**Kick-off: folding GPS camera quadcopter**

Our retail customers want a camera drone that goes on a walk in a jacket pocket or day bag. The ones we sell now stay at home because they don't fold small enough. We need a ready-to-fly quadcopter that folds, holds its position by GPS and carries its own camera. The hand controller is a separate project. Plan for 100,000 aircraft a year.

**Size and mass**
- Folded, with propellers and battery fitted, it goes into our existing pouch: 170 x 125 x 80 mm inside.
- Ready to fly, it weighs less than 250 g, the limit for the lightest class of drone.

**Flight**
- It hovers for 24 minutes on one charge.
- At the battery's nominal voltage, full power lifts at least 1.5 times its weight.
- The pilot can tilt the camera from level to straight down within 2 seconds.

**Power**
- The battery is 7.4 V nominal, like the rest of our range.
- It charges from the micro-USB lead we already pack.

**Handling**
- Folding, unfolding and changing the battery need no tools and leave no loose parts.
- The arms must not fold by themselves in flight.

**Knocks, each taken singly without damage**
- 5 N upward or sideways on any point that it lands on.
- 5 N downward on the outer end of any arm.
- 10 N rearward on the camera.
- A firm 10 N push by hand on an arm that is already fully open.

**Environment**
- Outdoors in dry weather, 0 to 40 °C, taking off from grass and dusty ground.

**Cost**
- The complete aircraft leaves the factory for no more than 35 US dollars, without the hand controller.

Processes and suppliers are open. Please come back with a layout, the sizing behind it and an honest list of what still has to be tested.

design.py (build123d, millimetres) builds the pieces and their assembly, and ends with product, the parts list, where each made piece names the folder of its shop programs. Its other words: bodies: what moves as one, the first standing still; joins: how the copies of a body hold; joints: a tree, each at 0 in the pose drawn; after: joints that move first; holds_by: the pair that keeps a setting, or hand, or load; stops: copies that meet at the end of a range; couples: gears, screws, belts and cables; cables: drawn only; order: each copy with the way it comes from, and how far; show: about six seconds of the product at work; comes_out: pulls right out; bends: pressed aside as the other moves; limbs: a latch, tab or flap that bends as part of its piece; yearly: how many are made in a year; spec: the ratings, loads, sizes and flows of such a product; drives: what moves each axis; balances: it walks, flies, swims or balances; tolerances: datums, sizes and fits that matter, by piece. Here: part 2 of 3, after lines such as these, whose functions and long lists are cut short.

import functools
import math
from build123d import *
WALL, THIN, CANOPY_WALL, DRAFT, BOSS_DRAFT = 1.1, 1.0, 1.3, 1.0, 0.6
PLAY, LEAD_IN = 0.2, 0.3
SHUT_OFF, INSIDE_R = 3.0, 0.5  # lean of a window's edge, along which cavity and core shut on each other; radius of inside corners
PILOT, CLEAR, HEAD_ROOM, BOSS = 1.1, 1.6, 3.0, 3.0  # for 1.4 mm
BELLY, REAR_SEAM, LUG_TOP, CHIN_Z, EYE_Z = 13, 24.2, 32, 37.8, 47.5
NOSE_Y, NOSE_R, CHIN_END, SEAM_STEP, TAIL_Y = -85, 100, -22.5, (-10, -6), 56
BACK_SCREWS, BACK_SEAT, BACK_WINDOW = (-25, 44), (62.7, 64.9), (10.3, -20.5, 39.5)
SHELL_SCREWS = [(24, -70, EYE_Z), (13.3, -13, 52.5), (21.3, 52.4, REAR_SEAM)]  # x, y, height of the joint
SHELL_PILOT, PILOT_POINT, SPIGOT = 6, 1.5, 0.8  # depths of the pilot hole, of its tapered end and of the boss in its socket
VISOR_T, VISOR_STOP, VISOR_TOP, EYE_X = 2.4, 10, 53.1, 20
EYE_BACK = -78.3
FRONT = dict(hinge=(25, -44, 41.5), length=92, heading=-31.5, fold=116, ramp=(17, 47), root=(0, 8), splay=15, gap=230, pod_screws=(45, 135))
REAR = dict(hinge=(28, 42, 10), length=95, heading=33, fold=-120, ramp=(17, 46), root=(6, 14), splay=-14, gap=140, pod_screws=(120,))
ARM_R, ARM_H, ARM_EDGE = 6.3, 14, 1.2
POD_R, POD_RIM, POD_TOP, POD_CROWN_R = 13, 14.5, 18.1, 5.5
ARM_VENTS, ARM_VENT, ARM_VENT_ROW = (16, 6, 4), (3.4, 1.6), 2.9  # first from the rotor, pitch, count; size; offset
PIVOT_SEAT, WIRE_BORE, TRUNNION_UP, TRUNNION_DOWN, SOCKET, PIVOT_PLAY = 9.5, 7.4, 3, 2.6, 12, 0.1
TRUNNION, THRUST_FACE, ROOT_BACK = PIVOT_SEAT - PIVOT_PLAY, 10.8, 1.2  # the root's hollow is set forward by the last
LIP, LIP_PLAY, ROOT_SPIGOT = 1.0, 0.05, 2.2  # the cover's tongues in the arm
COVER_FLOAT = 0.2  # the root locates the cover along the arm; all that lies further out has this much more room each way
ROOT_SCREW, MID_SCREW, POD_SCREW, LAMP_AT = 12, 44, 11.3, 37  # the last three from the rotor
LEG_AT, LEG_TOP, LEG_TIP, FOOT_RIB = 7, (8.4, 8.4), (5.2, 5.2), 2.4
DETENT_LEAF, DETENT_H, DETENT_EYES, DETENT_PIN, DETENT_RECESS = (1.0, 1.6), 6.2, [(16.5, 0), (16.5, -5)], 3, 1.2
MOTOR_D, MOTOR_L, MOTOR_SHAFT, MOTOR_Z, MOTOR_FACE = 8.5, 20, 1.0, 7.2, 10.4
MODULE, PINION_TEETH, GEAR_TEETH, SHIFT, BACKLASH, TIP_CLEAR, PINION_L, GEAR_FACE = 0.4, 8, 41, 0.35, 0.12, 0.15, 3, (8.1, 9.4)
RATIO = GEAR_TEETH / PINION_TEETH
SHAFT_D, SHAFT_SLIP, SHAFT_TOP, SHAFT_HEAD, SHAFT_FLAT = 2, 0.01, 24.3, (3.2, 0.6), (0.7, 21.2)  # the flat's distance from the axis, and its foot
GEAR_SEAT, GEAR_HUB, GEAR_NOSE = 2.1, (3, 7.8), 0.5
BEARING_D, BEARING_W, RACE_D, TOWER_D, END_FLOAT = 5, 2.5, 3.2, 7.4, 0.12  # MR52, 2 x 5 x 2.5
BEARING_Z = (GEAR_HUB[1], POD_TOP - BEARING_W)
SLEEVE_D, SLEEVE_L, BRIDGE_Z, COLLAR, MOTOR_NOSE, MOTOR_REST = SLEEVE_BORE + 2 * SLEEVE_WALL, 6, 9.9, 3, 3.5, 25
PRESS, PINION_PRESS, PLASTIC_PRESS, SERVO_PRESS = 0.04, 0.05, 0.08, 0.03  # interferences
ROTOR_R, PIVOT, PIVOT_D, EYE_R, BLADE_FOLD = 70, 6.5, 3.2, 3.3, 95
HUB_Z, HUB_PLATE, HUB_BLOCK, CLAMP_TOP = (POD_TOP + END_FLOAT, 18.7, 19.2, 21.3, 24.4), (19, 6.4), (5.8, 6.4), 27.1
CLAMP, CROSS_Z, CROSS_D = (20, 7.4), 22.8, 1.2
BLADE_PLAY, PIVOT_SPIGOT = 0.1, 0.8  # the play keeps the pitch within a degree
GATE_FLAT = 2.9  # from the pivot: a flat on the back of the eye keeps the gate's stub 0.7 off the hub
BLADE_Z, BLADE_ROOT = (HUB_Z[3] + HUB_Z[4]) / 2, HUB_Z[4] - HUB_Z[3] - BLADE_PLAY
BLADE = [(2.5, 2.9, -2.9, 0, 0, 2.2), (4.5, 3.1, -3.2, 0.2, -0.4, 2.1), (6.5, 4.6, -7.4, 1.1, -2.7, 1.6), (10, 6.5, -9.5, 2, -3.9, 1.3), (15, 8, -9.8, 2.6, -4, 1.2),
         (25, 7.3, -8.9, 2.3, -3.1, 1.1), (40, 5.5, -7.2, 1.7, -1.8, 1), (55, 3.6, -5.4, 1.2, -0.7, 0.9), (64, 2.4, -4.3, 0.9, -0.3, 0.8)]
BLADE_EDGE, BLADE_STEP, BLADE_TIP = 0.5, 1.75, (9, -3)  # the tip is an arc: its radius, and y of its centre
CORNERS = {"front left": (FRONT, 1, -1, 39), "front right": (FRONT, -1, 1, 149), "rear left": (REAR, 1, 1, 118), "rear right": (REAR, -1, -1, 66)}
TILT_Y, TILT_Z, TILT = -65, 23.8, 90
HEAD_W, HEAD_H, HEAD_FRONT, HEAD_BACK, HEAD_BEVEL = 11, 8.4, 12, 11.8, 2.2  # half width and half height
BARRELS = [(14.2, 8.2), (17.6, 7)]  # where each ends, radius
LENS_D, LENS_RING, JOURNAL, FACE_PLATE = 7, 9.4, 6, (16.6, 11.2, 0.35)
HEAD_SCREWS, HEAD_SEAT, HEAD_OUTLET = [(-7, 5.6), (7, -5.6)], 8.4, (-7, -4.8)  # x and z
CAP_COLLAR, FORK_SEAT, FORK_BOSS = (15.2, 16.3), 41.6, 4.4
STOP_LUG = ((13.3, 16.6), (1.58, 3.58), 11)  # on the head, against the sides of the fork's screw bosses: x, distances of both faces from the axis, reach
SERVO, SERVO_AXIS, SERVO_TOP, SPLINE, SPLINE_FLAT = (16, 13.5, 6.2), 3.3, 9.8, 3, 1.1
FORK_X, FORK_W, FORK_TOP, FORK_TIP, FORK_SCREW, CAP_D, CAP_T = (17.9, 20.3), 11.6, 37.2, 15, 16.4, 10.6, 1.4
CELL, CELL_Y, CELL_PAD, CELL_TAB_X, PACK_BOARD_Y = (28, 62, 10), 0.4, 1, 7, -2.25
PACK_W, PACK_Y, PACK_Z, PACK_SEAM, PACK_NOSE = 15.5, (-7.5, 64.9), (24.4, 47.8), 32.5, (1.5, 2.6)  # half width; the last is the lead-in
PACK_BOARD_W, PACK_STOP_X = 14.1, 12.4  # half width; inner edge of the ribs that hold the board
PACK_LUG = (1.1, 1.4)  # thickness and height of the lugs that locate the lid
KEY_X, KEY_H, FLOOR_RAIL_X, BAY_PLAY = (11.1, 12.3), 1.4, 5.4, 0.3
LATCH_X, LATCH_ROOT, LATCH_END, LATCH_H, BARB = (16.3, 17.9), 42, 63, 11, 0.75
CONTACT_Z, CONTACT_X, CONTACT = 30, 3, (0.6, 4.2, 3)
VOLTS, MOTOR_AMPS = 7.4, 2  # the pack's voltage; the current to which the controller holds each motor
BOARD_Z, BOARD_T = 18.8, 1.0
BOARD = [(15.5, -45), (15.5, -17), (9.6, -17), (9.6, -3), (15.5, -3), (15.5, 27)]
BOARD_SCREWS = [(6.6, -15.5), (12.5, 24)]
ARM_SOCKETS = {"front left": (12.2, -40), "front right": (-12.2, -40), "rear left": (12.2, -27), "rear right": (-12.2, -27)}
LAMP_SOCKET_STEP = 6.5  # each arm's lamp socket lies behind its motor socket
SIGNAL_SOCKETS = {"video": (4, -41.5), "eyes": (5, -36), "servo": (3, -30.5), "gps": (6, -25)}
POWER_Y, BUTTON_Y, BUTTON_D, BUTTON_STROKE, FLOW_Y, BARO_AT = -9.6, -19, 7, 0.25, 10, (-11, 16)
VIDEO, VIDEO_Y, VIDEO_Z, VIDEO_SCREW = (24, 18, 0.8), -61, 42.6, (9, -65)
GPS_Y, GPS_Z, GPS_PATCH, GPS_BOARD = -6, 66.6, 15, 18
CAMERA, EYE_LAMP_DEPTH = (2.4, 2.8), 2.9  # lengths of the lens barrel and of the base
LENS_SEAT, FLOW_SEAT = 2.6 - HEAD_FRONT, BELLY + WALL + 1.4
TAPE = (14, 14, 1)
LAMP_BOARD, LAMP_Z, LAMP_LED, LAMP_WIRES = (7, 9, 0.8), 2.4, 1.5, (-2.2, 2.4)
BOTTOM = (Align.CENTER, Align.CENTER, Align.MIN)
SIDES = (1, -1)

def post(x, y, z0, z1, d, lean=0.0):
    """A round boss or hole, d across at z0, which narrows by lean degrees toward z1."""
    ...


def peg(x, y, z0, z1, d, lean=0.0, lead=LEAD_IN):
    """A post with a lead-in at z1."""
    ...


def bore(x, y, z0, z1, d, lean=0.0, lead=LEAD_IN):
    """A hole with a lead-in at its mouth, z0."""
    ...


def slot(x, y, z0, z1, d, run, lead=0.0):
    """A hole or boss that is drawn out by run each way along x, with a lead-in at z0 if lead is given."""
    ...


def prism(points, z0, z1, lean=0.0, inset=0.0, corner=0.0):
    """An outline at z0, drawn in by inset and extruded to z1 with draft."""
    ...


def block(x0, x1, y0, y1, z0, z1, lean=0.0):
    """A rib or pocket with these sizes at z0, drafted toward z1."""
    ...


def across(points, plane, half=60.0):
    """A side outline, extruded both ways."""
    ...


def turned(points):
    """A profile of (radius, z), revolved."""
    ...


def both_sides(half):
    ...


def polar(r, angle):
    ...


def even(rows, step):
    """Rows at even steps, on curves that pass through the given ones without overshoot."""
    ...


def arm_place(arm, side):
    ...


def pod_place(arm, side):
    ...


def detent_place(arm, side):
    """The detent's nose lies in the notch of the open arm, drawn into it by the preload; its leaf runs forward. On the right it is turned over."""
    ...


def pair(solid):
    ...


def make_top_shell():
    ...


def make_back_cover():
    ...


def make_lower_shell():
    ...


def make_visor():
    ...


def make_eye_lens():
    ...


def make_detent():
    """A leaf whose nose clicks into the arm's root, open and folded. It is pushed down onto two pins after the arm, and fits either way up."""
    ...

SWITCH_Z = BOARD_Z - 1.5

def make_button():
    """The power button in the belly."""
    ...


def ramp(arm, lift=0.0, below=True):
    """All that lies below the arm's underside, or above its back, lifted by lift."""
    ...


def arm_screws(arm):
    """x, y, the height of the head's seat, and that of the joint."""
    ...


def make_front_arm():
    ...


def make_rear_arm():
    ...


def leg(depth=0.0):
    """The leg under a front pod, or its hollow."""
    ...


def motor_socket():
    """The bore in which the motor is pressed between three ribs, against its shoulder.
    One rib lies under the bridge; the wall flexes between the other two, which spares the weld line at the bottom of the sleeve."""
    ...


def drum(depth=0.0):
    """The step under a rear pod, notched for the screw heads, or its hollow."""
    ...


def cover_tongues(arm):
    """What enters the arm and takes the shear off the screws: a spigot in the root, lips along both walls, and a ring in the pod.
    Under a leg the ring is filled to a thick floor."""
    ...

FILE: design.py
def arm_cover(arm):
    length, low, inner = arm["length"], arm["root"][0], ARM_R - WALL - 0.2
    with BuildPart() as part:
        with BuildSketch():
            SlotCenterPoint((length / 2, 0), (length, 0), 2 * (ARM_R - 0.25))
        extrude(amount=ARM_H)
        add(peg(length, 0, ARM_H, 0, 2 * POD_R, lead=0.35))
        add(ramp(arm, WALL), mode=Mode.INTERSECT)
        add(ramp(arm), mode=Mode.SUBTRACT)
        add([peg(0, 0, low, low - TRUNNION_DOWN, TRUNNION, lead=0.4), cover_tongues(arm)])
        add(post(0, 0, low, low - TRUNNION_DOWN, TRUNNION - 2 * (WALL + 0.2)), mode=Mode.SUBTRACT)
        if arm is FRONT:
            add(leg())
            add(leg(WALL), mode=Mode.SUBTRACT)
        else:
            add([drum(), *(block(length + 9, length + 12.2, y - THIN / 2, y + THIN / 2, 0.5, -FOOT_RIB) for y in (-2, 0, 2))])
            add(drum(WALL), mode=Mode.SUBTRACT)
        # A rest under the motor's sleeve keeps the carrier up; another catches the motor's tail, and a stop its end
        sleeve, rest, end = length - MOTOR_FACE - SLEEVE_L + 1.5, length - MOTOR_REST, length - MOTOR_FACE - MOTOR_L - 0.3
        add([block(sleeve - 0.5, sleeve + 0.5, -1.5, 1.5, WALL + LIP, WALL - 0.5),
             block(rest - 0.5, rest + 0.5, -1.5, 1.5, MOTOR_Z - MOTOR_D / 2 - 0.4, WALL - 0.5), block(end - THIN, end, -inner, inner, MOTOR_Z - 2.6, WALL - 0.5, -BOSS_DRAFT)])
        for s in SIDES:  # ledges of the lamp board
            add(block(length - LAMP_AT - 3, length - LAMP_AT + 3, s * (LAMP_BOARD[1] / 2 - 0.6), s * inner, LAMP_Z, WALL - 0.5))
            add(block(length - LAMP_AT - 3, length - LAMP_AT + 3, s * (LAMP_BOARD[1] / 2 + 0.05), s * inner, LAMP_Z + LAMP_BOARD[2], WALL - 0.5))
        add(post(length - LAMP_AT + LAMP_LED, 0, -1, 2, 2.6), mode=Mode.SUBTRACT)
        for x, y, seat, joint in arm_screws(arm):
            run = COVER_FLOAT if x > ROOT_SCREW else 0
            if not y:  # the arm's boss stands in a cup
                add(slot(x, y, joint + SPIGOT, joint - 1.6, HEAD_ROOM + 2.2, run))
                add([slot(x, y, seat, seat - 1.5, HEAD_ROOM, run), slot(x, y, joint + SPIGOT, joint, BOSS + 2 * LIP_PLAY, run, LEAD_IN)], mode=Mode.SUBTRACT)
            add(slot(x, y, seat - 1, joint, CLEAR, run), mode=Mode.SUBTRACT)
        with BuildSketch():  # cooling slots: the rotor's wash passes down round the motor and the gear
            first, pitch, count = ARM_VENTS
            with Locations((length - first - pitch * (count - 2) / 2, 0)):
                with GridLocations(pitch, 2 * ARM_VENT_ROW, count - 1, 2):
                    SlotOverall(ARM_VENT[0] + 1, ARM_VENT[1] + 0.2)
            with Locations((length, 0)):
                with PolarLocations(6, 3 if arm is FRONT else 8, 135, 135 if arm is FRONT else 360):
                    SlotOverall(4, 1.4)
        extrude(amount=WALL + LIP, both=True, mode=Mode.SUBTRACT)
    return part.part


def make_front_arm_cover():
    return arm_cover(FRONT)


def make_rear_arm_cover():
    return arm_cover(REAR)


# Rotor drive


def make_motor_carrier():
    """Holds both bearings and, in a closed sleeve, the motor, and so sets the mesh; it keeps the warm can off the arm."""
    low, shoulder, top, end = BEARING_Z[0], POD_TOP - COLLAR, ARM_H - WALL, MOTOR_FACE + SLEEVE_L
    seat = (BEARING_D - PRESS) / 2
    with BuildPart() as part:
        add(Pos(0, 0, MOTOR_Z) * Rot(0, -90, 0) * post(0, 0, MOTOR_FACE, end, SLEEVE_D))
        add([block(-end + 0.4, -3, -1.2, 1.2, BRIDGE_Z, top), block(-MOTOR_FACE - 0.5, -MOTOR_FACE + THIN, -3.4, 3.4, BRIDGE_Z, top - 0.5)])
        r = (TOWER_D + PLASTIC_PRESS) / 2
        add(turned([(0, low), (r + 0.45, low), (r + 0.5, BRIDGE_Z + 0.5), (r + 0.45, shoulder), (r, shoulder), (r, POD_TOP - 0.3), (r - 0.3, POD_TOP), (0, POD_TOP)]))
        add([turned([(0, low), (seat + 0.3, low), (seat, low + 0.3), (seat, low + BEARING_W), (2.05, low + BEARING_W), (2.1, top), (2.13, BEARING_Z[1]), (seat, BEARING_Z[1]),
                     (seat, POD_TOP - 0.3), (seat + 0.3, POD_TOP), (0, POD_TOP)]), motor_socket()], mode=Mode.SUBTRACT)
    return part.part


PITCH_R = MODULE * PINION_TEETH / 2
BASE_R, TIP_R, ROOT_R = PITCH_R * math.cos(math.radians(20)), PITCH_R + MODULE * (1 + SHIFT), PITCH_R - MODULE * (1.25 - SHIFT)


def half_tooth(r):
    """Half the angle that a tooth of the pinion fills at radius r."""
    involute = lambda a: math.tan(a) - a
    pressure = math.radians(20)
    return (math.pi / 2 + 2 * SHIFT * math.tan(pressure)) / PINION_TEETH + involute(pressure) - involute(math.acos(min(BASE_R / r, 1)))


PINION_SINK = 0.2


def make_pinion():
    """Pressed on the motor's knurl, flush with the end of the shaft."""
    with BuildPart() as part:
        with BuildSketch():
            Circle(ROOT_R)
            with BuildSketch(mode=Mode.PRIVATE) as tooth:
                with BuildLine():
                    flanks = [[polar(r, s * math.degrees(half_tooth(r))) for r in (ROOT_R - 0.1, BASE_R, (BASE_R + TIP_R) / 2, TIP_R)] for s in SIDES]
                    for flank in flanks:
                        Line(*flank[:2])
                        ThreePointArc(*flank[1:])
                    for k in (0, 3):
                        Line(flanks[0][k], flanks[1][k])
                make_face()
            with PolarLocations(0, PINION_TEETH):
                add(tooth.sketch)
        extrude(amount=PINION_L)
        add(bore(0, 0, 0, PINION_L, MOTOR_SHAFT, lead=PINION_SINK), mode=Mode.SUBTRACT)
    return part.part


GEAR_ROOT_Z = MOTOR_Z - TIP_R - TIP_CLEAR


def make_crown_gear():
    """At each radius a tooth has the shape of the rack that meshes with the pinion there."""
    with BuildPart() as tooth:
        for radius in GEAR_FACE:
            rolling = radius / RATIO
            half = math.pi * radius / GEAR_TEETH - rolling * half_tooth(rolling) - BACKLASH / 2
            slope = math.tan(math.acos(BASE_R / rolling))
            flank = [(half + (MOTOR_Z - z - rolling) * slope, z) for z in (GEAR_ROOT_Z, MOTOR_Z - ROOT_R - TIP_CLEAR)]
            with BuildSketch(Plane.YZ.offset(radius)):
                Polygon(*both_sides(flank), align=None)
        loft(ruled=True)
    (low, high), hole, rim, nose = GEAR_HUB, (GEAR_SEAT - PLASTIC_PRESS) / 2, GEAR_FACE[1] + 0.1, RACE_D / 2 - 0.05
    with BuildPart() as part:
        add(turned([(hole, low + 0.2), (hole + 0.2, low), (2.3, low), (2.35, GEAR_ROOT_Z - WALL), (rim, GEAR_ROOT_Z - WALL), (rim, GEAR_ROOT_Z), (2.35, GEAR_ROOT_Z), (2.3, high - GEAR_NOSE),
                    (nose, high - GEAR_NOSE), (nose, high), (hole, high)]))
        with PolarLocations(0, GEAR_TEETH, 180 + 180 / GEAR_TEETH):
            add(tooth.part)
    return part.part


def make_rotor_shaft():
    """The gear is pressed on a knurl down to the head. The ground journal slips through both bearings; a flat clocks the hub to the hole of its screw."""
    # The knurl is rolled on the header and is drawn plain, over its crests
    (head_d, head_h), (flat, foot), low = SHAFT_HEAD, SHAFT_FLAT, GEAR_HUB[0]
    with BuildPart() as part:
        add([peg(0, 0, low, low - head_h, head_d, lead=0.2), post(0, 0, low, GEAR_HUB[1] - GEAR_NOSE, GEAR_SEAT), peg(0, 0, low, SHAFT_TOP, SHAFT_D - SHAFT_SLIP, lead=0.2)])
        add(block(-SHAFT_D, SHAFT_D, -SHAFT_D, -flat, foot, SHAFT_TOP), mode=Mode.SUBTRACT)
        with Locations(Plane.XZ.offset(-SHAFT_D) * Pos(0, CROSS_Z)):
            Cylinder((CROSS_D + 0.05) / 2, 2 * SHAFT_D, align=BOTTOM, mode=Mode.SUBTRACT)
    return part.part


# Propellers

CROSS_SEAT = -HUB_BLOCK[1] / 2 + 0.8


def cross_holes():
    """For the hub's cross screw: head and clearance on one side, pilot on the other."""
    along = Location((0, 0, CROSS_Z), (-90, 0, 0))
    return [along * turned([(0, -12), (1.25, -12), (1.25, CROSS_SEAT), (CROSS_D / 2 + 0.05, CROSS_SEAT), (CROSS_D / 2 + 0.05, 0), (0, 0)]), along * post(0, 0, 0, 12, 0.8 * CROSS_D)]


def hub_bore():
    """Round below, and ramped to a flat above."""
    flat, foot = SHAFT_FLAT[0] + 0.03, SHAFT_FLAT[1] + 0.1
    with BuildPart() as part:
        add(bore(0, 0, HUB_Z[0], HUB_Z[4], SHAFT_D + 0.04, lead=0.2))
        add(across([(-flat - 0.4, foot), (-flat, foot + 0.5), (-flat, CLAMP_TOP), (-flat - 0.4, CLAMP_TOP)], Plane.YZ), mode=Mode.SUBTRACT)
    return part.part


def make_hub():
    """At rest its foot stands on the upper bearing's inner ring and keeps the gear in mesh; thrust lifts it by the end float."""
    foot, skirt, plate, floor, top = HUB_Z
    with BuildPart() as part:
        add(turned([(0, foot), (RACE_D / 2 - 0.05, foot), (RACE_D / 2 - 0.05, skirt), (3.6, skirt), (4, skirt + 0.5), (4, floor - THIN), (0, floor - THIN)]))
        with BuildSketch(Plane.XY.offset(plate)):
            SlotOverall(*HUB_PLATE)
        extrude(amount=floor - plate)
        with BuildSketch(Plane.XY.offset(floor)):
            Rectangle(*HUB_BLOCK)
        extrude(amount=top - floor)
        add(block(-1.3, 1.3, HUB_BLOCK[1] / 2 - 0.5, HUB_BLOCK[1] / 2 + 0.55, floor - THIN, top))  # lengthens the cross screw's thread
        for s in SIDES:
            add(peg(s * PIVOT, 0, floor, top + PIVOT_SPIGOT, PIVOT_D))
            add(post(s * PIVOT, 0, plate, top + PIVOT_SPIGOT, PILOT), mode=Mode.SUBTRACT)
        add([hub_bore(), *cross_holes()], mode=Mode.SUBTRACT)
    return part.part


CLAMP_SEAT = CLAMP_TOP - 1.3


def make_clamp_plate():
    with BuildPart() as part:
        with BuildSketch(Plane.XY.offset(HUB_Z[4])):
            RectangleRounded(*CLAMP, 3.2)
        extrude(amount=CLAMP_TOP - HUB_Z[4], taper=2)
        chamfer(part.edges().group_by(Axis.Z)[-1], 0.7)
        with BuildSketch(Plane.XY.offset(CLAMP_TOP)):
            SlotOverall(7.6, 3.6)
        extrude(amount=-0.8, mode=Mode.SUBTRACT)
        for s in SIDES:
            add([post(s * PIVOT, 0, CLAMP_TOP, CLAMP_SEAT, HEAD_ROOM), post(s * PIVOT, 0, CLAMP_TOP, HUB_Z[4], CLEAR),
                 bore(s * PIVOT, 0, HUB_Z[4], HUB_Z[4] + PIVOT_SPIGOT, PIVOT_D + 0.1)], mode=Mode.SUBTRACT)
    return part.part


def camber(row, lift):
    """The blade's chord line, bowed and lifted by a share of the thickness."""
    x, lead, trail, lead_z, trail_z, thick = row
    bow = 0.06 * (lead - trail) * min((x - BLADE[0][0]) / 8, 1) + lift * (2 * thick - BLADE_EDGE)
    return [Vector(x, lead, lead_z + lift * BLADE_EDGE), Vector(x, 0.62 * lead + 0.38 * trail, 0.62 * lead_z + 0.38 * trail_z + bow), Vector(x, trail, trail_z + lift * BLADE_EDGE)]


@functools.cache
def make_blade_a():
    """Turns anticlockwise, seen from above."""
    sections = []
    for row in even(BLADE, BLADE_STEP):
        back, face = camber(row, 0.5), camber(row, -0.5)
        sections.append(Face(Wire([Edge.make_bezier(*back), Edge.make_line(back[2], face[2]), Edge.make_bezier(*face[::-1]), Edge.make_line(face[0], back[0])])))
    with BuildPart() as part:
        loft(sections)
        with BuildSketch():
            with Locations((ROTOR_R - PIVOT - BLADE_TIP[0], BLADE_TIP[1])):
                Rectangle(2 * BLADE_TIP[0], 2 * BLADE_TIP[0] - 1, align=(Align.MIN, Align.CENTER))
                Circle(BLADE_TIP[0], mode=Mode.SUBTRACT)
        extrude(amount=BLADE_ROOT, both=True, mode=Mode.SUBTRACT)
        with BuildSketch():
            Circle(EYE_R)
            Rectangle(4.2, 2 * EYE_R, align=(Align.MIN, Align.CENTER))
            split(bisect_by=Plane.YZ.offset(-GATE_FLAT))
        extrude(amount=BLADE_ROOT / 2, both=True)
        add(bore(0, 0, -BLADE_ROOT / 2, BLADE_ROOT / 2, PIVOT_D + PLAY), mode=Mode.SUBTRACT)
    return part.part


def make_blade_b():
    with BuildPart() as part:
        add(make_blade_a())
        mirror(about=Plane.XZ, mode=Mode.REPLACE)
    return part.part


# Camera

ALONG_X, ALONG_Y = Rot(0, 90, 0), Rot(-90, 0, 0)


def head(way, depth=0.0):
    """The front (-1) or rear (1) half of the camera head, depth under its outer face."""
    w, h = HEAD_W - depth, HEAD_H - depth
    with BuildPart() as box:
        with BuildSketch(Plane.XZ.offset(way * depth)):
            RectangleRounded(2 * w, 2 * h, max(1.3 - depth, INSIDE_R + 0.3))
        extrude(amount=HEAD_FRONT + 1, dir=(0, way, 0), taper=DRAFT)
        if way > 0:
            Cylinder(HEAD_BACK - depth, 30, rotation=(0, 90, 0), mode=Mode.INTERSECT)
            if depth == THIN:
                fillet([e for e in box.edges() if min(v.Y for v in e.vertices()) > 2], INSIDE_R)
        else:
            face, edge = depth - HEAD_FRONT, HEAD_H - HEAD_BEVEL - 0.4 * depth
            add(across([(2, -10), (2, 10), (face + 10 - edge, 10), (face, edge), (face, -edge), (face + 10 - edge, -10)], Plane.YZ), mode=Mode.INTERSECT)
            edge = HEAD_W - 1.2 - 0.4 * depth
            add(across(both_sides([(edge, face - 0.01), (edge + 4, face + 4), (edge + 4, 2)]), Plane.XY), mode=Mode.INTERSECT)
    with BuildPart() as part:
        (first, big), (second, small) = [(x - depth, r - depth) for x, r in BARRELS]
        with BuildSketch() as half:
            rims = [(second - 0.2, small), (first - 0.05, big)]
            Polygon((w - 1.5, 0), (second + 0.15, 0), rims[0], (first, small), rims[1], (w - 1.5, big), align=None)
            corners = [half.vertices().sort_by_distance(rim)[0] for rim in rims]
            fillet(corners, INSIDE_R) if depth else chamfer(corners, 0.6)
        revolve(axis=Axis.X)
        mirror(about=Plane.YZ)
        add(block(-30, 30, -way * depth, -way * 20, -20, 20), mode=Mode.SUBTRACT)
        add(box.part)
    return part.part


def tilt_stop(way):
    """The left lug that meets the fork's screw boss when the camera looks level (way -1) or straight down (1)."""
    (x0, x1), (face, back), tip = STOP_LUG
    if way > 0:
        return ALONG_Y * block(x0, x1, face, back, tip, 5, -BOSS_DRAFT)
    with BuildPart() as part:  # its foot runs on to the parting, so that nothing is undercut
        add(ALONG_Y * block(x0, x1, -tip, -5, 0, -back, BOSS_DRAFT))
        add(block(x0 - 1, x1 + 1, -face, 1, HEAD_H, tip + 1), mode=Mode.SUBTRACT)
    return part.part


def head_shell(way):
    with BuildPart() as part:
        add([head(way), *pair(tilt_stop(way))])
        add([head(way, THIN), ALONG_X * post(0, 0, -20, 20, JOURNAL + PLAY)], mode=Mode.SUBTRACT)
    return part.part


def make_head_front():
    with BuildPart() as inside:  # screw bosses, lens collar and servo stop
        for x, z in HEAD_SCREWS:
            add(ALONG_Y * post(x, -z, 0.6, -HEAD_FRONT, BOSS, -BOSS_DRAFT))
            add(ALONG_Y * block(x - 0.8, x + 0.8, -z, -z * 1.5, 0, -HEAD_FRONT, -BOSS_DRAFT))
        add(ALONG_Y * post(0, 0, LENS_SEAT, -HEAD_FRONT, LENS_RING + 1.4))
        add(ALONG_Y * block(6.5, 7.6, -2.4, 2.4, -SERVO_AXIS - 0.05, -HEAD_FRONT, -BOSS_DRAFT))
        add(head(-1, THIN / 2) + block(-9, 9, 0, 1, -7.3, 7.3), mode=Mode.INTERSECT)
    with BuildPart() as part:
        add(head_shell(-1))
        add(inside.part)
        wide, high, proud = FACE_PLATE
        with BuildSketch(Plane.XZ.offset(HEAD_FRONT)):
            Circle(wide / 2)
            Rectangle(wide, high, mode=Mode.INTERSECT)
        extrude(amount=proud)
        add(ALONG_Y * turned([(0, -HEAD_FRONT - proud), (LENS_RING / 2, -HEAD_FRONT - proud), (LENS_D / 2 + 0.05, 0.9 - HEAD_FRONT), (LENS_D / 2 + 0.05, 3 - HEAD_FRONT), (0, 3 - HEAD_FRONT)]), mode=Mode.SUBTRACT)
        add([ALONG_Y * post(x, -z, 1, -4.4, PILOT) for x, z in HEAD_SCREWS], mode=Mode.SUBTRACT)
    return part.part


def head_wells(more=0.0):
    return [ALONG_Y * post(x, -z, HEAD_SEAT - more, 20, HEAD_ROOM + 2 * more) for x, z in HEAD_SCREWS]


def head_outlet():
    """A notch in the lower rear corner, which keeps the leads clear of the fork at every tilt."""
    x, z = HEAD_OUTLET
    return ALONG_Y * block(x - 1.6, x + 1.6, -z, HEAD_H + 1, 4.5, HEAD_BACK + 1, -SHUT_OFF)


def make_head_rear():
    long, _, thick = SERVO
    with BuildPart() as inside:  # screw bosses and the servo's pocket
        for x, z in HEAD_SCREWS:
            add(ALONG_Y * post(x, -z, 0.6, HEAD_BACK, BOSS + 0.8, -BOSS_DRAFT))
            add(ALONG_Y * post(x, -z, HEAD_SEAT - THIN, HEAD_BACK, HEAD_ROOM + 1.8, -BOSS_DRAFT))
            add(ALONG_Y * block(x - 0.8, x + 0.8, -z, -z * 1.5, 0.6, HEAD_BACK, -BOSS_DRAFT))
        for x in (-2.4, 2.4):
            for s in SIDES:
                add(ALONG_Y * block(x - 0.6, x + 0.6, s * (thick / 2 + 0.15), s * 9, 2, HEAD_BACK, -0.5))
                grip, rib = thick / 2 - SERVO_PRESS, thick / 2 + 0.4  # a crush rib grips the case
                add(Pos(x, 0) * across([(2, s * rib), (3.2, s * grip), (HEAD_BACK, s * grip), (HEAD_BACK, s * rib)], Plane.YZ, 0.3))
        add(ALONG_Y * block(SERVO_TOP - long - 1.25, SERVO_TOP - long - 0.2, -2, 2, 4, HEAD_BACK, -0.5))
        add(head(1, THIN / 2), mode=Mode.INTERSECT)
    with BuildPart() as part:
        add(head_shell(1))
        add(inside.part)
        add([*head_wells(), *(ALONG_Y * post(x, -z, HEAD_SEAT, 0, CLEAR, -BOSS_DRAFT) for x, z in HEAD_SCREWS), head_outlet()], mode=Mode.SUBTRACT)
    return part.part


def keyed(d, flat, x0, x1, lean=0.0):
    """A round along x with a flat underneath, which narrows by lean degrees toward x1."""
    with BuildPart() as part:
        with BuildSketch(Plane.YZ.offset(x0)):
            Circle(d / 2)
            with Locations((0, -flat)):
                Rectangle(d, d, align=(Align.CENTER, Align.MAX), mode=Mode.SUBTRACT)
        extrude(amount=abs(x1 - x0), dir=(x1 - x0, 0, 0), taper=lean)
    return part.part


def keyhole(d, flat, mouth, end):
    """A keyed hole with a lead-in."""
    with BuildPart() as part:
        add([keyed(d, flat, mouth, end), keyed(d + 2 * LEAD_IN, flat + LEAD_IN, mouth, mouth + math.copysign(3 * LEAD_IN, end - mouth), 30)])
    return part.part


KEY_D, KEY_FLAT = JOURNAL + 1.6, JOURNAL / 2 + 0.1


def make_camera_fork():
    top, tip, half = FORK_TOP - TILT_Z, FORK_TIP - TILT_Z, FORK_W / 2
    with BuildPart() as cheek:
        with BuildSketch(Plane.YZ) as side:
            Polygon((-half, top), (-half + 0.2, -3), (-half + 1.6, tip), (0, tip), (half - 0.2, -3), (half, top), align=None)
            fillet(side.vertices().filter_by_position(Axis.Y, tip - 1, 0), 1.8)
        extrude(amount=FORK_X[1] + 1)
        add(across([(FORK_X[0] - 0.15, top), (FORK_X[0] + 0.1, tip - 1), (FORK_X[1] - 0.1, tip - 1), (FORK_X[1] + 0.15, top)], Plane.XZ), mode=Mode.INTERSECT)
        add(keyhole(KEY_D, KEY_FLAT, FORK_X[1] + 0.15, FORK_X[0] - 1), mode=Mode.SUBTRACT)
    with BuildPart() as part:
        add(block(-FORK_X[0] - 1, FORK_X[0] + 1, -half + 0.1, half - 0.1, top - WALL, top))
        add(pair(cheek.part))
        add(pair(block(FORK_SCREW - 1.6, FORK_X[0] + 0.6, -1.6, 1.6, top, top - FORK_BOSS, BOSS_DRAFT)))  # screw bosses
        add([post(s * FORK_SCREW, 0, top, top - FORK_BOSS, PILOT) for s in SIDES], mode=Mode.SUBTRACT)
    return part.part


def make_camera_cap():
    """Keyed in the fork; its pin carries the head, whose halves close behind its collar. On the left the servo's output is pressed into it."""
    face, r = FORK_X[1], CAP_D / 2
    with BuildPart() as part:
        add(ALONG_X * turned([(0, SERVO_TOP + 0.6), (JOURNAL / 2 - 0.4, SERVO_TOP + 0.6), (JOURNAL / 2 - 0.1, SERVO_TOP + 1), (JOURNAL / 2, CAP_COLLAR[0]), (JOURNAL / 2, face + 0.05),
                              (r, face + 0.05), (r, face + CAP_T - 0.7), (r - 0.8, face + CAP_T), (0, face + CAP_T)]))
        collar = CAP_COLLAR[0] + LEAD_IN
        add([keyed(KEY_D - 0.1, KEY_FLAT - 0.05, collar, CAP_COLLAR[1]), keyed(KEY_D - 0.1, KEY_FLAT - 0.05, collar, CAP_COLLAR[0], 40)])
        add(keyed(KEY_D + PLASTIC_PRESS, KEY_FLAT + PLASTIC_PRESS / 2, FORK_X[0] + 0.1, face + 0.1))
        add(keyhole(SPLINE - SERVO_PRESS, SPLINE_FLAT - SERVO_PRESS / 2, SERVO_TOP + 0.6, SERVO_TOP + 3.4), mode=Mode.SUBTRACT)
        add(ALONG_X * post(0, 0, SERVO_TOP + 3.4, face, SPLINE - 0.9, BOSS_DRAFT), mode=Mode.SUBTRACT)
    return part.part


# Battery


def pack_plan(z0, z1, depth, lean=0.0):
    """The outline of the battery case, with its tapered nose, depth under its outer face."""
    (front, rear), (narrow, long) = PACK_Y, PACK_NOSE
    return prism(both_sides([(PACK_W - narrow, front), (PACK_W, front + long), (PACK_W, rear)]), z0, z1, lean, depth, max(1.4 - depth, INSIDE_R + 0.3))


def pack(z0, z1, depth=0.0):
    """Half of the battery case, from its seam to z1, depth under its outer face."""
    with BuildPart() as part:
        add(pack_plan(z0, z1 + math.copysign(depth, z0 - z1), depth, BOSS_DRAFT))
        fillet(part.edges().group_by(Axis.Z)[-1 if z1 > z0 else 0], INSIDE_R + 0.05 if depth else 0.8)
    return part.part


PACK_SOCKET, PACK_PORT = (6, PACK_SEAM - 5, PACK_SEAM), (4, PACK_SEAM, PACK_SEAM + 3)  # half width, from z, to z


def pack_opening(half, z0, z1):
    """The notch for a socket, which widens toward the seam."""
    floor = z1 if z0 == PACK_SEAM else z0
    return block(-half - 0.1, half + 0.1, PACK_Y[0] - 1, PACK_Y[0] + 1.6, floor, PACK_SEAM, -SHUT_OFF)


def board_ribs(y, z0, z1):
    """A rib on each wall, from y rearward."""
    return [block(s * PACK_STOP_X, s * (PACK_W - 0.6), y, y + THIN, z0, z1, -0.5) for s in SIDES]


def make_battery_tray():
    """Ribs hold the board both ways, so that plugs don't push it into the cells; a lug in each corner locates the lid."""
    (front, rear), (thick, high), floor = PACK_Y, PACK_LUG, PACK_Z[0] + 0.5
    with BuildPart() as corners:
        add([pack(PACK_SEAM, PACK_Z[0], WALL / 2), pack_plan(PACK_SEAM, PACK_SEAM + high, WALL + 0.03, 3)])
        add([block(-20, 20, front + WALL + thick, rear - WALL - thick, *PACK_Z, -0.5), block(1 - PACK_STOP_X, PACK_STOP_X - 1, front, rear, *PACK_Z, -0.5)], mode=Mode.SUBTRACT)
    with BuildPart() as part:
        add(pack(PACK_SEAM, PACK_Z[0]))
        add(pack(PACK_SEAM, PACK_Z[0], WALL), mode=Mode.SUBTRACT)
        add([corners.part, *board_ribs(PACK_BOARD_Y - 0.1 - THIN, PACK_SEAM, floor), *board_ribs(PACK_BOARD_Y + BOARD_T + 0.1, PACK_SEAM, floor)])
        add(pack_opening(*PACK_SOCKET), mode=Mode.SUBTRACT)
    return part.part


def latch():
    """The left latch in plan: root, leaf, barb with its lead-in, and the finger pad."""
    (inner, outer), catch, end = LATCH_X, TAIL_Y - CANOPY_WALL - 0.45, LATCH_END
    return [(PACK_W - 0.4, LATCH_ROOT - 7), (outer, LATCH_ROOT - 1), (outer, catch - 3), (outer + BARB, catch - 0.5), (outer + BARB, catch), (outer, catch), (outer, TAIL_Y + 0.3),
            (outer + 2.2, TAIL_Y + 0.3), (outer + 2.2, end - 0.6), (outer + 1.7, end), (inner + 1.3, end), (inner, catch - 3), (inner, LATCH_ROOT), (PACK_W - 0.4, LATCH_ROOT)]


def make_battery_lid():
    """Two keys on its back run between the roof rails; upside down they meet the sill of the bay."""
    (inner, outer), nose = KEY_X, PACK_Y[0] + 1.2
    key = [(inner - 0.5, nose), (outer - 0.6, nose), (outer, nose + 2.6), (outer, TAIL_Y), (inner, TAIL_Y), (inner, nose + 2.6)]
    with BuildPart() as part:
        add(pack(PACK_SEAM, PACK_Z[1]))
        add([*pair(prism(latch(), PACK_SEAM, PACK_SEAM + LATCH_H, 0.5)), *pair(prism(key, PACK_Z[1] - 0.5, PACK_Z[1] + KEY_H))])
        add(pack(PACK_SEAM, PACK_Z[1], WALL), mode=Mode.SUBTRACT)
        add(board_ribs(PACK_BOARD_Y + BOARD_T + 0.15, PACK_SEAM + 1, PACK_Z[1] - 0.7))
        add(pack_opening(*PACK_PORT), mode=Mode.SUBTRACT)
    return part.part


# Boards


def make_main_board():
    with BuildPart() as part:
        add(prism(both_sides(BOARD), 0, BOARD_T, corner=1))
        with Locations(*[(s * x, y) for x, y in BOARD_SCREWS for s in SIDES]):
            Hole(CLEAR / 2)
    return part.part


def make_lamp_board():
    with BuildPart() as part:
        Box(*LAMP_BOARD, align=BOTTOM)
    return part.part


# Bought parts


def make_screw(d, length):
    """Pan head thread-forming screw with a cross recess."""
    r, head_r, high = d / 2, 0.95 * d, 0.83 * d
    with BuildPart() as part:
        add(turned([(0, -length), (0.1 * d, -length), (r, 0.8 * d - length), (r, 0), (head_r, 0), (head_r, 0.58 * high), (0.68 * head_r, high), (0, high)]))
        with BuildSketch(Plane.XY.offset(high)):
            Rectangle(1.05 * d, 0.24 * d)
            Rectangle(0.24 * d, 1.05 * d)
        extrude(amount=-0.5 * high, mode=Mode.SUBTRACT)
    return part.part


def make_ring(bore, outer):
    with BuildPart() as part:
        Cylinder(outer / 2, BEARING_W, align=BOTTOM)
        Hole(bore / 2)
    return part.part


def make_motor():
    """Coreless brushed motor; its front face is z = 0."""
    with BuildPart() as part:
        add(post(0, 0, -MOTOR_L, 0, MOTOR_D))
        chamfer(part.edges().filter_by(GeomType.CIRCLE), 0.3)
        add([post(0, 0, 0, -2, MOTOR_SHAFT + 0.05), post(0, 0, -2, 3 - MOTOR_L, 7.3)], mode=Mode.SUBTRACT)
    return part.part


def make_motor_rotor():
    # The shaft is sold with a straight knurl, which holds the pinion; it is drawn plain, over its crests
    with BuildPart() as part:
        add([post(0, 0, MOTOR_NOSE - PINION_L, -3, MOTOR_SHAFT), peg(0, 0, MOTOR_NOSE - PINION_L, MOTOR_NOSE, MOTOR_SHAFT + PINION_PRESS, lead=0.15), post(0, 0, -2.1, 3.1 - MOTOR_L, 7)])
    return part.part


def make_servo():
    long, wide, _ = SERVO
    with BuildPart() as part:
        with Locations((SERVO_TOP - long / 2, wide / 2 - SERVO_AXIS)):
            Box(*SERVO)
        fillet(part.edges().filter_by(Axis.Z), INSIDE_R)
        add(ALONG_X * post(0, 0, SERVO_TOP, SERVO_TOP - 3, SPLINE + 0.05), mode=Mode.SUBTRACT)
    return part.part


def make_servo_output():
    with BuildPart() as part:
        add([keyed(SPLINE, SPLINE_FLAT, SERVO_TOP + 0.2, SERVO_TOP + 3.2), ALONG_X * post(0, 0, SERVO_TOP + 0.2, SERVO_TOP - 2.95, SPLINE)])
    return part.part


def make_camera():
    """Camera module with an M7 lens; it looks along z from the shoulder at z = 0."""
    barrel, base = CAMERA
    with BuildPart() as part:
        Box(8.5, 8.5, base, align=(Align.CENTER, Align.CENTER, Align.MAX))
        with BuildSketch(Plane.XZ):
            with BuildLine():
                Polyline((0, barrel - 0.1), (0, 0), (LENS_D / 2, 0), (LENS_D / 2, barrel), (2.9, barrel), (2.3, barrel - 0.7), (2, barrel - 0.7))
                RadiusArc((2, barrel - 0.7), (0, barrel - 0.1), -3.7)
            make_face()
        revolve(axis=Axis.Z)
    return part.part


def make_lamp():
    with BuildPart() as part:
        add([post(0, 0, 0, 1, 3.8), post(0, 0, 1, 3.7, 3), block(-1.5, 1.5, -0.25, 0.25, -4, 0)])
        with Locations((0, 0, 3.7)):
            Sphere(1.5)
    return part.part


CELL_TAB_Z = [PACK_Z[0] + WALL + (k + 0.5) * CELL[2] for k in range(2)]


def make_cell():
    with BuildPart() as part:
        Box(*CELL, align=(Align.CENTER, Align.MIN, Align.MIN))
        fillet(part.edges().filter_by(Axis.Y), 2)
    return part.part


def make_cell_pad():
    """Foam between the cells and the pack's board, slotted for their tabs."""
    with BuildPart() as part:
        back = PACK_BOARD_Y + BOARD_T
        add(block(0.4 - PACK_STOP_X, PACK_STOP_X - 0.4, back, back + CELL_PAD, PACK_Z[0] + WALL, PACK_Z[1] - WALL - 0.3))
        add([block(s * CELL_TAB_X - 0.6, s * CELL_TAB_X + 0.6, CELL_Y - 2, CELL_Y + 1, z - 1.5, z + 1.5) for s in SIDES for z in CELL_TAB_Z], mode=Mode.SUBTRACT)
    return part.part


def blades(spare=0.0):
    thick, long, high = CONTACT
    return [block(s * CONTACT_X - thick / 2, s * CONTACT_X + thick / 2, PACK_Y[0] - 1, PACK_Y[0] + long + spare, CONTACT_Z - high / 2, CONTACT_Z + high / 2) for s in SIDES]


def make_pack_board():
    """Protection and charging board with the blade socket and a micro USB port."""
    face = PACK_BOARD_Y
    with BuildPart() as part:
        add(block(-PACK_BOARD_W, PACK_BOARD_W, face, face + BOARD_T, PACK_Z[0] + WALL, PACK_Z[1] - WALL - 0.3))
        fillet(part.edges().filter_by(Axis.Y), 2 * INSIDE_R)
        for half, z0, z1 in (PACK_SOCKET, PACK_PORT):
            add(block(-half, half, PACK_Y[0], face, z0, z1 - 0.05))
        add(block(-9, 9, face - 1.2, face, PACK_SEAM + 5, PACK_SEAM + 11))
        funnels = [Pos(s * CONTACT_X, PACK_Y[0], CONTACT_Z) * ALONG_Y * block(-0.9, 0.9, -2.1, 2.1, 0, 1, 30) for s in SIDES]
        add([*blades(0.4), *funnels, block(-3.45, 3.45, PACK_Y[0], face - 1, PACK_SEAM + 0.6, PACK_SEAM + 2.4)], mode=Mode.SUBTRACT)
    return part.part


def make_power_header():
    with BuildPart() as part:
        add(block(-5, 5, 2 * POWER_Y - PACK_Y[0] + PLAY, PACK_Y[0] - PLAY, BOARD_Z + BOARD_T, CONTACT_Z + 2.5))
        add(blades())
    return part.part


# Wire-to-board connectors: pitch, length beyond the outer pins, width, height, height with the plug
MOTOR_PLUG, SIGNAL_PLUG = (2.0, 1.95, 4.5, 6, 8), (1.25, 1.5, 3.2, 4.2, 5.7)


def plug_body(kind, pins, play, top):
    pitch, end, wide, *_ = kind
    x, y = (pins - 1) * pitch / 2 + end - 0.5 + play, wide / 2 - 0.5 + play
    return prism([(-x, -y), (x, -y), (x, y - 0.7), (x - 0.7, y), (-x, y)], 1, top)


def make_socket(kind, pins):
    pitch, end, wide, high, _ = kind
    with BuildPart() as part:
        Box((pins - 1) * pitch + 2 * end, wide, high, align=BOTTOM)
        add(plug_body(kind, pins, 0, high), mode=Mode.SUBTRACT)
    return part.part


def make_plug(kind, pins):
    with BuildPart() as part:
        add(plug_body(kind, pins, 0.01, kind[4]))
    return part.part


def make_switch():
    with BuildPart() as part:
        add(block(-2.6, 2.6, -2.6, 2.6, SWITCH_Z + 0.7, BOARD_Z))
        add(post(0, 0, SWITCH_Z, SWITCH_Z + 1.1 + BUTTON_STROKE, 2.05), mode=Mode.SUBTRACT)
    return part.part


def make_switch_plunger():
    with BuildPart() as part:
        add(post(0, 0, SWITCH_Z, SWITCH_Z + 1.1, 2))
    return part.part


def make_video_board():
    with BuildPart() as part:
        Box(*VIDEO, align=BOTTOM)
        add([block(-6, 6, -7, 3, VIDEO[2], 2.8), block(-10, -3, 5, 8.5, VIDEO[2], 2.6), block(-1.5, 10, 5, 8.5, VIDEO[2], 2.6)])
        with Locations(*[(s * VIDEO_SCREW[0], VIDEO_SCREW[1] - VIDEO_Y) for s in SIDES]):
            Hole(CLEAR / 2)
    return part.part

def make_gps():
    """Ceramic patch on top, receiver and compass under a shield below."""
    with BuildPart() as part:
        for size, z0, z1 in ((GPS_PATCH, 0, -4), (GPS_BOARD, -4, -4.8), (GPS_PATCH - 1, -4.8, -6.6)):
            add(block(-size / 2, size / 2, -size / 2, size / 2, z0, z1))
    return part.part


def make_tape():
    with BuildPart() as part:
        Box(*TAPE, align=BOTTOM)
    return part.part


def make_foam():
    """Shields the barometer from draughts."""
    with BuildPart() as part:
        Box(6.4, 6.4, 3.4, align=BOTTOM)
        Box(3.6, 3.6, 1.6, align=BOTTOM, mode=Mode.SUBTRACT)
    return part.part


# Places

HOME, FLIP = Location(), Rot(180, 0, 0)
ARMS = [arm_place(arm, side) for arm, side, _, _ in CORNERS.values()]
PODS = [pod_place(arm, side) for arm, side, _, _ in CORNERS.values()]
SPINS = [heading - (90 - side * (90 - arm["heading"])) for arm, side, _, heading in CORNERS.values()]
ROTORS = [pod * Rot(0, 0, spin) for pod, spin in zip(PODS, SPINS)]
MOTORS = [pod * Pos(-MOTOR_FACE, 0, MOTOR_Z) * ALONG_X for pod in PODS]
BLADES = [[rotor * Rot(0, 0, turn) * Pos(PIVOT, 0, BLADE_Z) for turn in (0, 180)] for rotor in ROTORS]
HANDS = [hand for _, _, hand, _ in CORNERS.values()]
DETENTS = [detent_place(arm, side) for arm, side, _, _ in CORNERS.values()]
DETENT_SCREWS = [place * Pos(*DETENT_EYES[1], side * (DETENT_H / 2 - DETENT_RECESS)) * Rot(90 - 90 * side, 0, 0) for place, (_, side, _, _) in zip(DETENTS, CORNERS.values())]
TILT_AXIS, BOARD_TOP = Pos(0, TILT_Y, TILT_Z), BOARD_Z + BOARD_T
ARM_PLUGS = [Location((x, y, BOARD_TOP), (0, 0, 90)) for x, y in ARM_SOCKETS.values()]
ARM_LAMP_PLUGS = [place * Pos(LAMP_SOCKET_STEP, 0) for place in ARM_PLUGS]
SIGNAL_PLUGS = {name: Pos(0, y, BOARD_TOP) for name, (_, y) in SIGNAL_SOCKETS.items()}
EYE_LAMPS = [Pos(s * EYE_X, EYE_BACK - EYE_LAMP_DEPTH + 5.2, EYE_Z) * Rot(90, 0, 0) * Rot(0, 0, 90) for s in SIDES]
# Name: diameter and length
SCREWS = {"Shell screw": (1.7, 6), "Arm screw": (1.4, 5), "Blade screw": (1.4, 5), "Hub screw": (CROSS_D, 6), "Detent screw": (1.4, 8), "Board screw": (1.4, 5),
          "Video screw": (1.4, 4), "Fork screw": (1.4, 8), "Cover screw": (1.4, 4), "Head screw": (1.4, 12)}

if __name__ == "__main__":
    screw = {name: make_screw(*size) for name, size in SCREWS.items()}
    front_arm, rear_arm, front_cover, rear_cover = make_front_arm(), make_rear_arm(), make_front_arm_cover(), make_rear_arm_cover()
    carrier, motor, motor_rotor, pinion, gear, shaft = make_motor_carrier(), make_motor(), make_motor_rotor(), make_pinion(), make_crown_gear(), make_rotor_shaft()
    outer_ring, inner_ring = make_ring(RACE_D + 0.1, BEARING_D), make_ring(SHAFT_D, RACE_D)
    hub, clamp, blade_a, blade_b = make_hub(), make_clamp_plate(), make_blade_a(), make_blade_b()
    detent, lens, lamp, lamp_board, cap, camera, cell = make_detent(), make_eye_lens(), make_lamp(), make_lamp_board(), make_camera_cap(), make_camera(), make_cell()
    arm_socket, arm_plug, lamp_socket, lamp_plug = make_socket(MOTOR_PLUG, 2), make_plug(MOTOR_PLUG, 2), make_socket(SIGNAL_PLUG, 2), make_plug(SIGNAL_PLUG, 2)
    motor_ccw, motor_rotor_ccw = make_motor(), make_motor_rotor()
    assembly = Compound(children=[
        HOME * make_lower_shell(),  # Lower shell-1
        HOME * make_top_shell(),  # Top shell-1
        HOME * make_back_cover(),  # Back cover-1
        HOME * make_visor(),  # Visor-1
        *[Pos(0, 0, EYE_Z) * Rot(0, turn, 0) * Pos(0, 0, -EYE_Z) * lens for turn in (0, 180)],  # Eye lens
        *[place * lamp for place in EYE_LAMPS],  # Eye lamp
        *[place * detent for place in DETENTS],  # Detent
        Pos(0, BUTTON_Y) * make_button(),  # Power button-1
        *[place * front_arm for place in ARMS[:2]],  # Front arm
        *[place * rear_arm for place in ARMS[2:]],  # Rear arm
        *[place * front_cover for place in ARMS[:2]],  # Front arm cover
        *[place * rear_cover for place in ARMS[2:]],  # Rear arm cover
        *[pod * Pos(-LAMP_AT, 0, LAMP_Z + LAMP_BOARD[2]) * FLIP * lamp_board for pod in PODS],  # Lamp board
        *[pod * carrier for pod in PODS],  # Motor carrier
        *[place * motor for place, hand in zip(MOTORS, HANDS) if hand > 0],  # Motor
        *[place * motor_rotor for place, hand in zip(MOTORS, HANDS) if hand > 0],  # Motor rotor
        *[place * motor_ccw for place, hand in zip(MOTORS, HANDS) if hand < 0],  # Motor CCW
        *[place * motor_rotor_ccw for place, hand in zip(MOTORS, HANDS) if hand < 0],  # Motor rotor CCW
        *[place * Location((0, 0, MOTOR_NOSE - PINION_L), (0, 0, -RATIO * spin)) * pinion for place, spin in zip(MOTORS, SPINS)],  # Pinion
        *[place * gear for place in ROTORS],  # Crown gear
        *[place * shaft for place in ROTORS],  # Rotor shaft
        *[pod * Pos(0, 0, z) * outer_ring for pod in PODS for z in BEARING_Z],  # Bearing outer ring
        *[pod * Pos(0, 0, z) * inner_ring for pod in PODS for z in BEARING_Z],  # Bearing inner ring
        *[place * hub for place in ROTORS],  # Hub
        *[place * clamp for place in ROTORS],  # Clamp plate
        *[place * blade_a for places, hand in zip(BLADES, HANDS) if hand > 0 for place in places],  # Blade A
        *[place * blade_b for places, hand in zip(BLADES, HANDS) if hand < 0 for place in places],  # Blade B
        TILT_AXIS * make_camera_fork(),  # Camera fork-1
        *[TILT_AXIS * Rot(0, 0, turn) * cap for turn in (0, 180)],  # Camera cap
        TILT_AXIS * make_head_front(),  # Head front-1
        TILT_AXIS * make_head_rear(),  # Head rear-1
        TILT_AXIS * Pos(0, LENS_SEAT) * Rot(90, 0, 0) * camera,  # Front camera-1
        TILT_AXIS * make_servo(),  # Servo-1
        TILT_AXIS * make_servo_output(),  # Servo output-1
        Pos(0, FLOW_Y, FLOW_SEAT) * FLIP * camera,  # Bottom camera-1
        HOME * make_battery_tray(),  # Battery tray-1
        HOME * make_battery_lid(),  # Battery lid-1
        *[Pos(0, CELL_Y, PACK_Z[0] + WALL + k * CELL[2]) * cell for k in range(2)],  # Cell
        HOME * make_cell_pad(),  # Cell pad-1
        HOME * make_pack_board(),  # Pack board-1
        Pos(0, 0, BOARD_Z) * make_main_board(),  # Main board-1
        HOME * make_power_header(),  # Power header-1
        Pos(0, BUTTON_Y) * make_switch(),  # Power switch-1
        Pos(0, BUTTON_Y) * make_switch_plunger(),  # Switch plunger-1
        Pos(*BARO_AT, BOARD_TOP) * make_foam(),  # Barometer foam-1
        *[place * arm_socket for place in ARM_PLUGS],  # Arm socket
        *[place * arm_plug for place in ARM_PLUGS],  # Arm plug
        *[place * lamp_socket for place in ARM_LAMP_PLUGS],  # Arm lamp socket
        *[place * lamp_plug for place in ARM_LAMP_PLUGS],  # Arm lamp plug
        SIGNAL_PLUGS["video"] * make_socket(SIGNAL_PLUG, 4),  # Video socket-1
        SIGNAL_PLUGS["video"] * make_plug(SIGNAL_PLUG, 4),  # Video plug-1
        SIGNAL_PLUGS["eyes"] * make_socket(SIGNAL_PLUG, 5),  # Lamp socket-1
        SIGNAL_PLUGS["eyes"] * make_plug(SIGNAL_PLUG, 5),  # Lamp plug-1
        SIGNAL_PLUGS["servo"] * make_socket(SIGNAL_PLUG, 3),  # Servo socket-1
        SIGNAL_PLUGS["servo"] * make_plug(SIGNAL_PLUG, 3),  # Servo plug-1
        SIGNAL_PLUGS["gps"] * make_socket(SIGNAL_PLUG, 6),  # GPS socket-1
        SIGNAL_PLUGS["gps"] * make_plug(SIGNAL_PLUG, 6),  # GPS plug-1
        Pos(0, VIDEO_Y, VIDEO_Z) * make_video_board(),  # Video board-1
        Pos(0, GPS_Y, GPS_Z - TAPE[2]) * make_tape(),  # Foam tape-1
        Pos(0, GPS_Y, GPS_Z - TAPE[2]) * make_gps(),  # GPS module-1
        *[Pos(s * x, y, joint - SPIGOT - WALL) * FLIP * screw["Shell screw"] for x, y, joint in SHELL_SCREWS for s in SIDES],  # Shell screw
        *[place * Pos(x, y, seat) * FLIP * screw["Arm screw"] for place, (arm, *_) in zip(ARMS, CORNERS.values()) for x, y, seat, _ in arm_screws(arm)],  # Arm screw
        *[place * Pos(s * PIVOT, 0, CLAMP_SEAT) * screw["Blade screw"] for place in ROTORS for s in SIDES],  # Blade screw
        *[place * Pos(0, CROSS_SEAT, CROSS_Z) * Rot(90, 0, 0) * screw["Hub screw"] for place in ROTORS],  # Hub screw
        *[place * screw["Detent screw"] for place in DETENT_SCREWS],  # Detent screw
        *[Pos(s * x, y, BOARD_TOP) * screw["Board screw"] for x, y in BOARD_SCREWS for s in SIDES],  # Board screw
        *[Pos(s * VIDEO_SCREW[0], VIDEO_SCREW[1], VIDEO_Z + VIDEO[2]) * screw["Video screw"] for s in SIDES],  # Video screw
        *[Pos(s * FORK_SCREW, TILT_Y, FORK_SEAT) * screw["Fork screw"] for s in SIDES],  # Fork screw
        *[Pos(0, y, seat - WALL) * FLIP * screw["Cover screw"] for y, seat in zip(BACK_SCREWS, BACK_SEAT)],  # Cover screw
        *[TILT_AXIS * Pos(x, HEAD_SEAT, z) * ALONG_Y * screw["Head screw"] for x, z in HEAD_SCREWS],  # Head screw
    ])


def at(place, *point):
    return [round(v, 3) for v in (place * Pos(*point)).position]


def way(place, *direction):
    return [round(v, 5) for v in (place * Pos(*direction)).position - place.position]


def copies(name, first, count=1):
    return [f"{name}-{first + k}" for k in range(count)]


def put(names, direction=None, travel=30):
    return {"put": [names] if isinstance(names, str) else names, **({"from": direction, "travel": travel} if direction else {})}


def lead(d, colour, *runs):
    """A lead through runs of (body, place, points); a point may carry its direction."""
    return {"d": d, "finish": f"{colour} plastic", "through": [[body, at(place, *p[:3]), *([way(place, *p[3:])] if p[3:] else [])] for body, place, points in runs for p in points]}


def cores(socket):
    """x and colour of each lead of a signal plug."""
    pins = SIGNAL_SOCKETS[socket][0]
    return [(SIGNAL_PLUG[0] * (k - (pins - 1) / 2), colour) for k, colour in enumerate(("red", "black", "yellow", "white", "green", "blue")[:pins])]


UP, DOWN, FORE, AFT = [0, 0, 1], [0, 0, -1], [0, -1, 0], [0, 1, 0]
SILVER, BLACK = "#b4b6b8 plastic", "#2b2b2d plastic"
MOTOR_RPM, MOTOR_TORQUE, MESH = 43000, (0.0016, 0.0023), 0.9  # loaded speed; N m rated, and at the current limit; efficiency
# The motors of one diagonal are wound to turn the other way: clockwise, seen on the shaft, drives blades A
MOTOR = f"coreless brushed motor 8520 with knurled shaft, {{}}, 7800 rpm/V, 1 ohm, {VOLTS} V 15 W, {MOTOR_AMPS} A"
MOTOR_HANDS = {1: ("", "CW", ("red", "blue")), -1: (" CCW", "CCW", ("white", "black"))}  # name, as sold, colours of plus and minus
SERVO_UNIT, BEARING, SWITCH = "micro servo 2 g, 5 V 0.5 W, with potentiometer", "ball bearing MR52ZZ 2 x 5 x 2.5", "tactile switch SKQG 5.2 x 5.2 x 1.5, 12 V 50 mA"

bodies, joints, stops, couples, joins, drives, bends, cables, arm_steps, propeller_steps, stowed = {}, [], [], [], [], [], [], [], [], [], {}
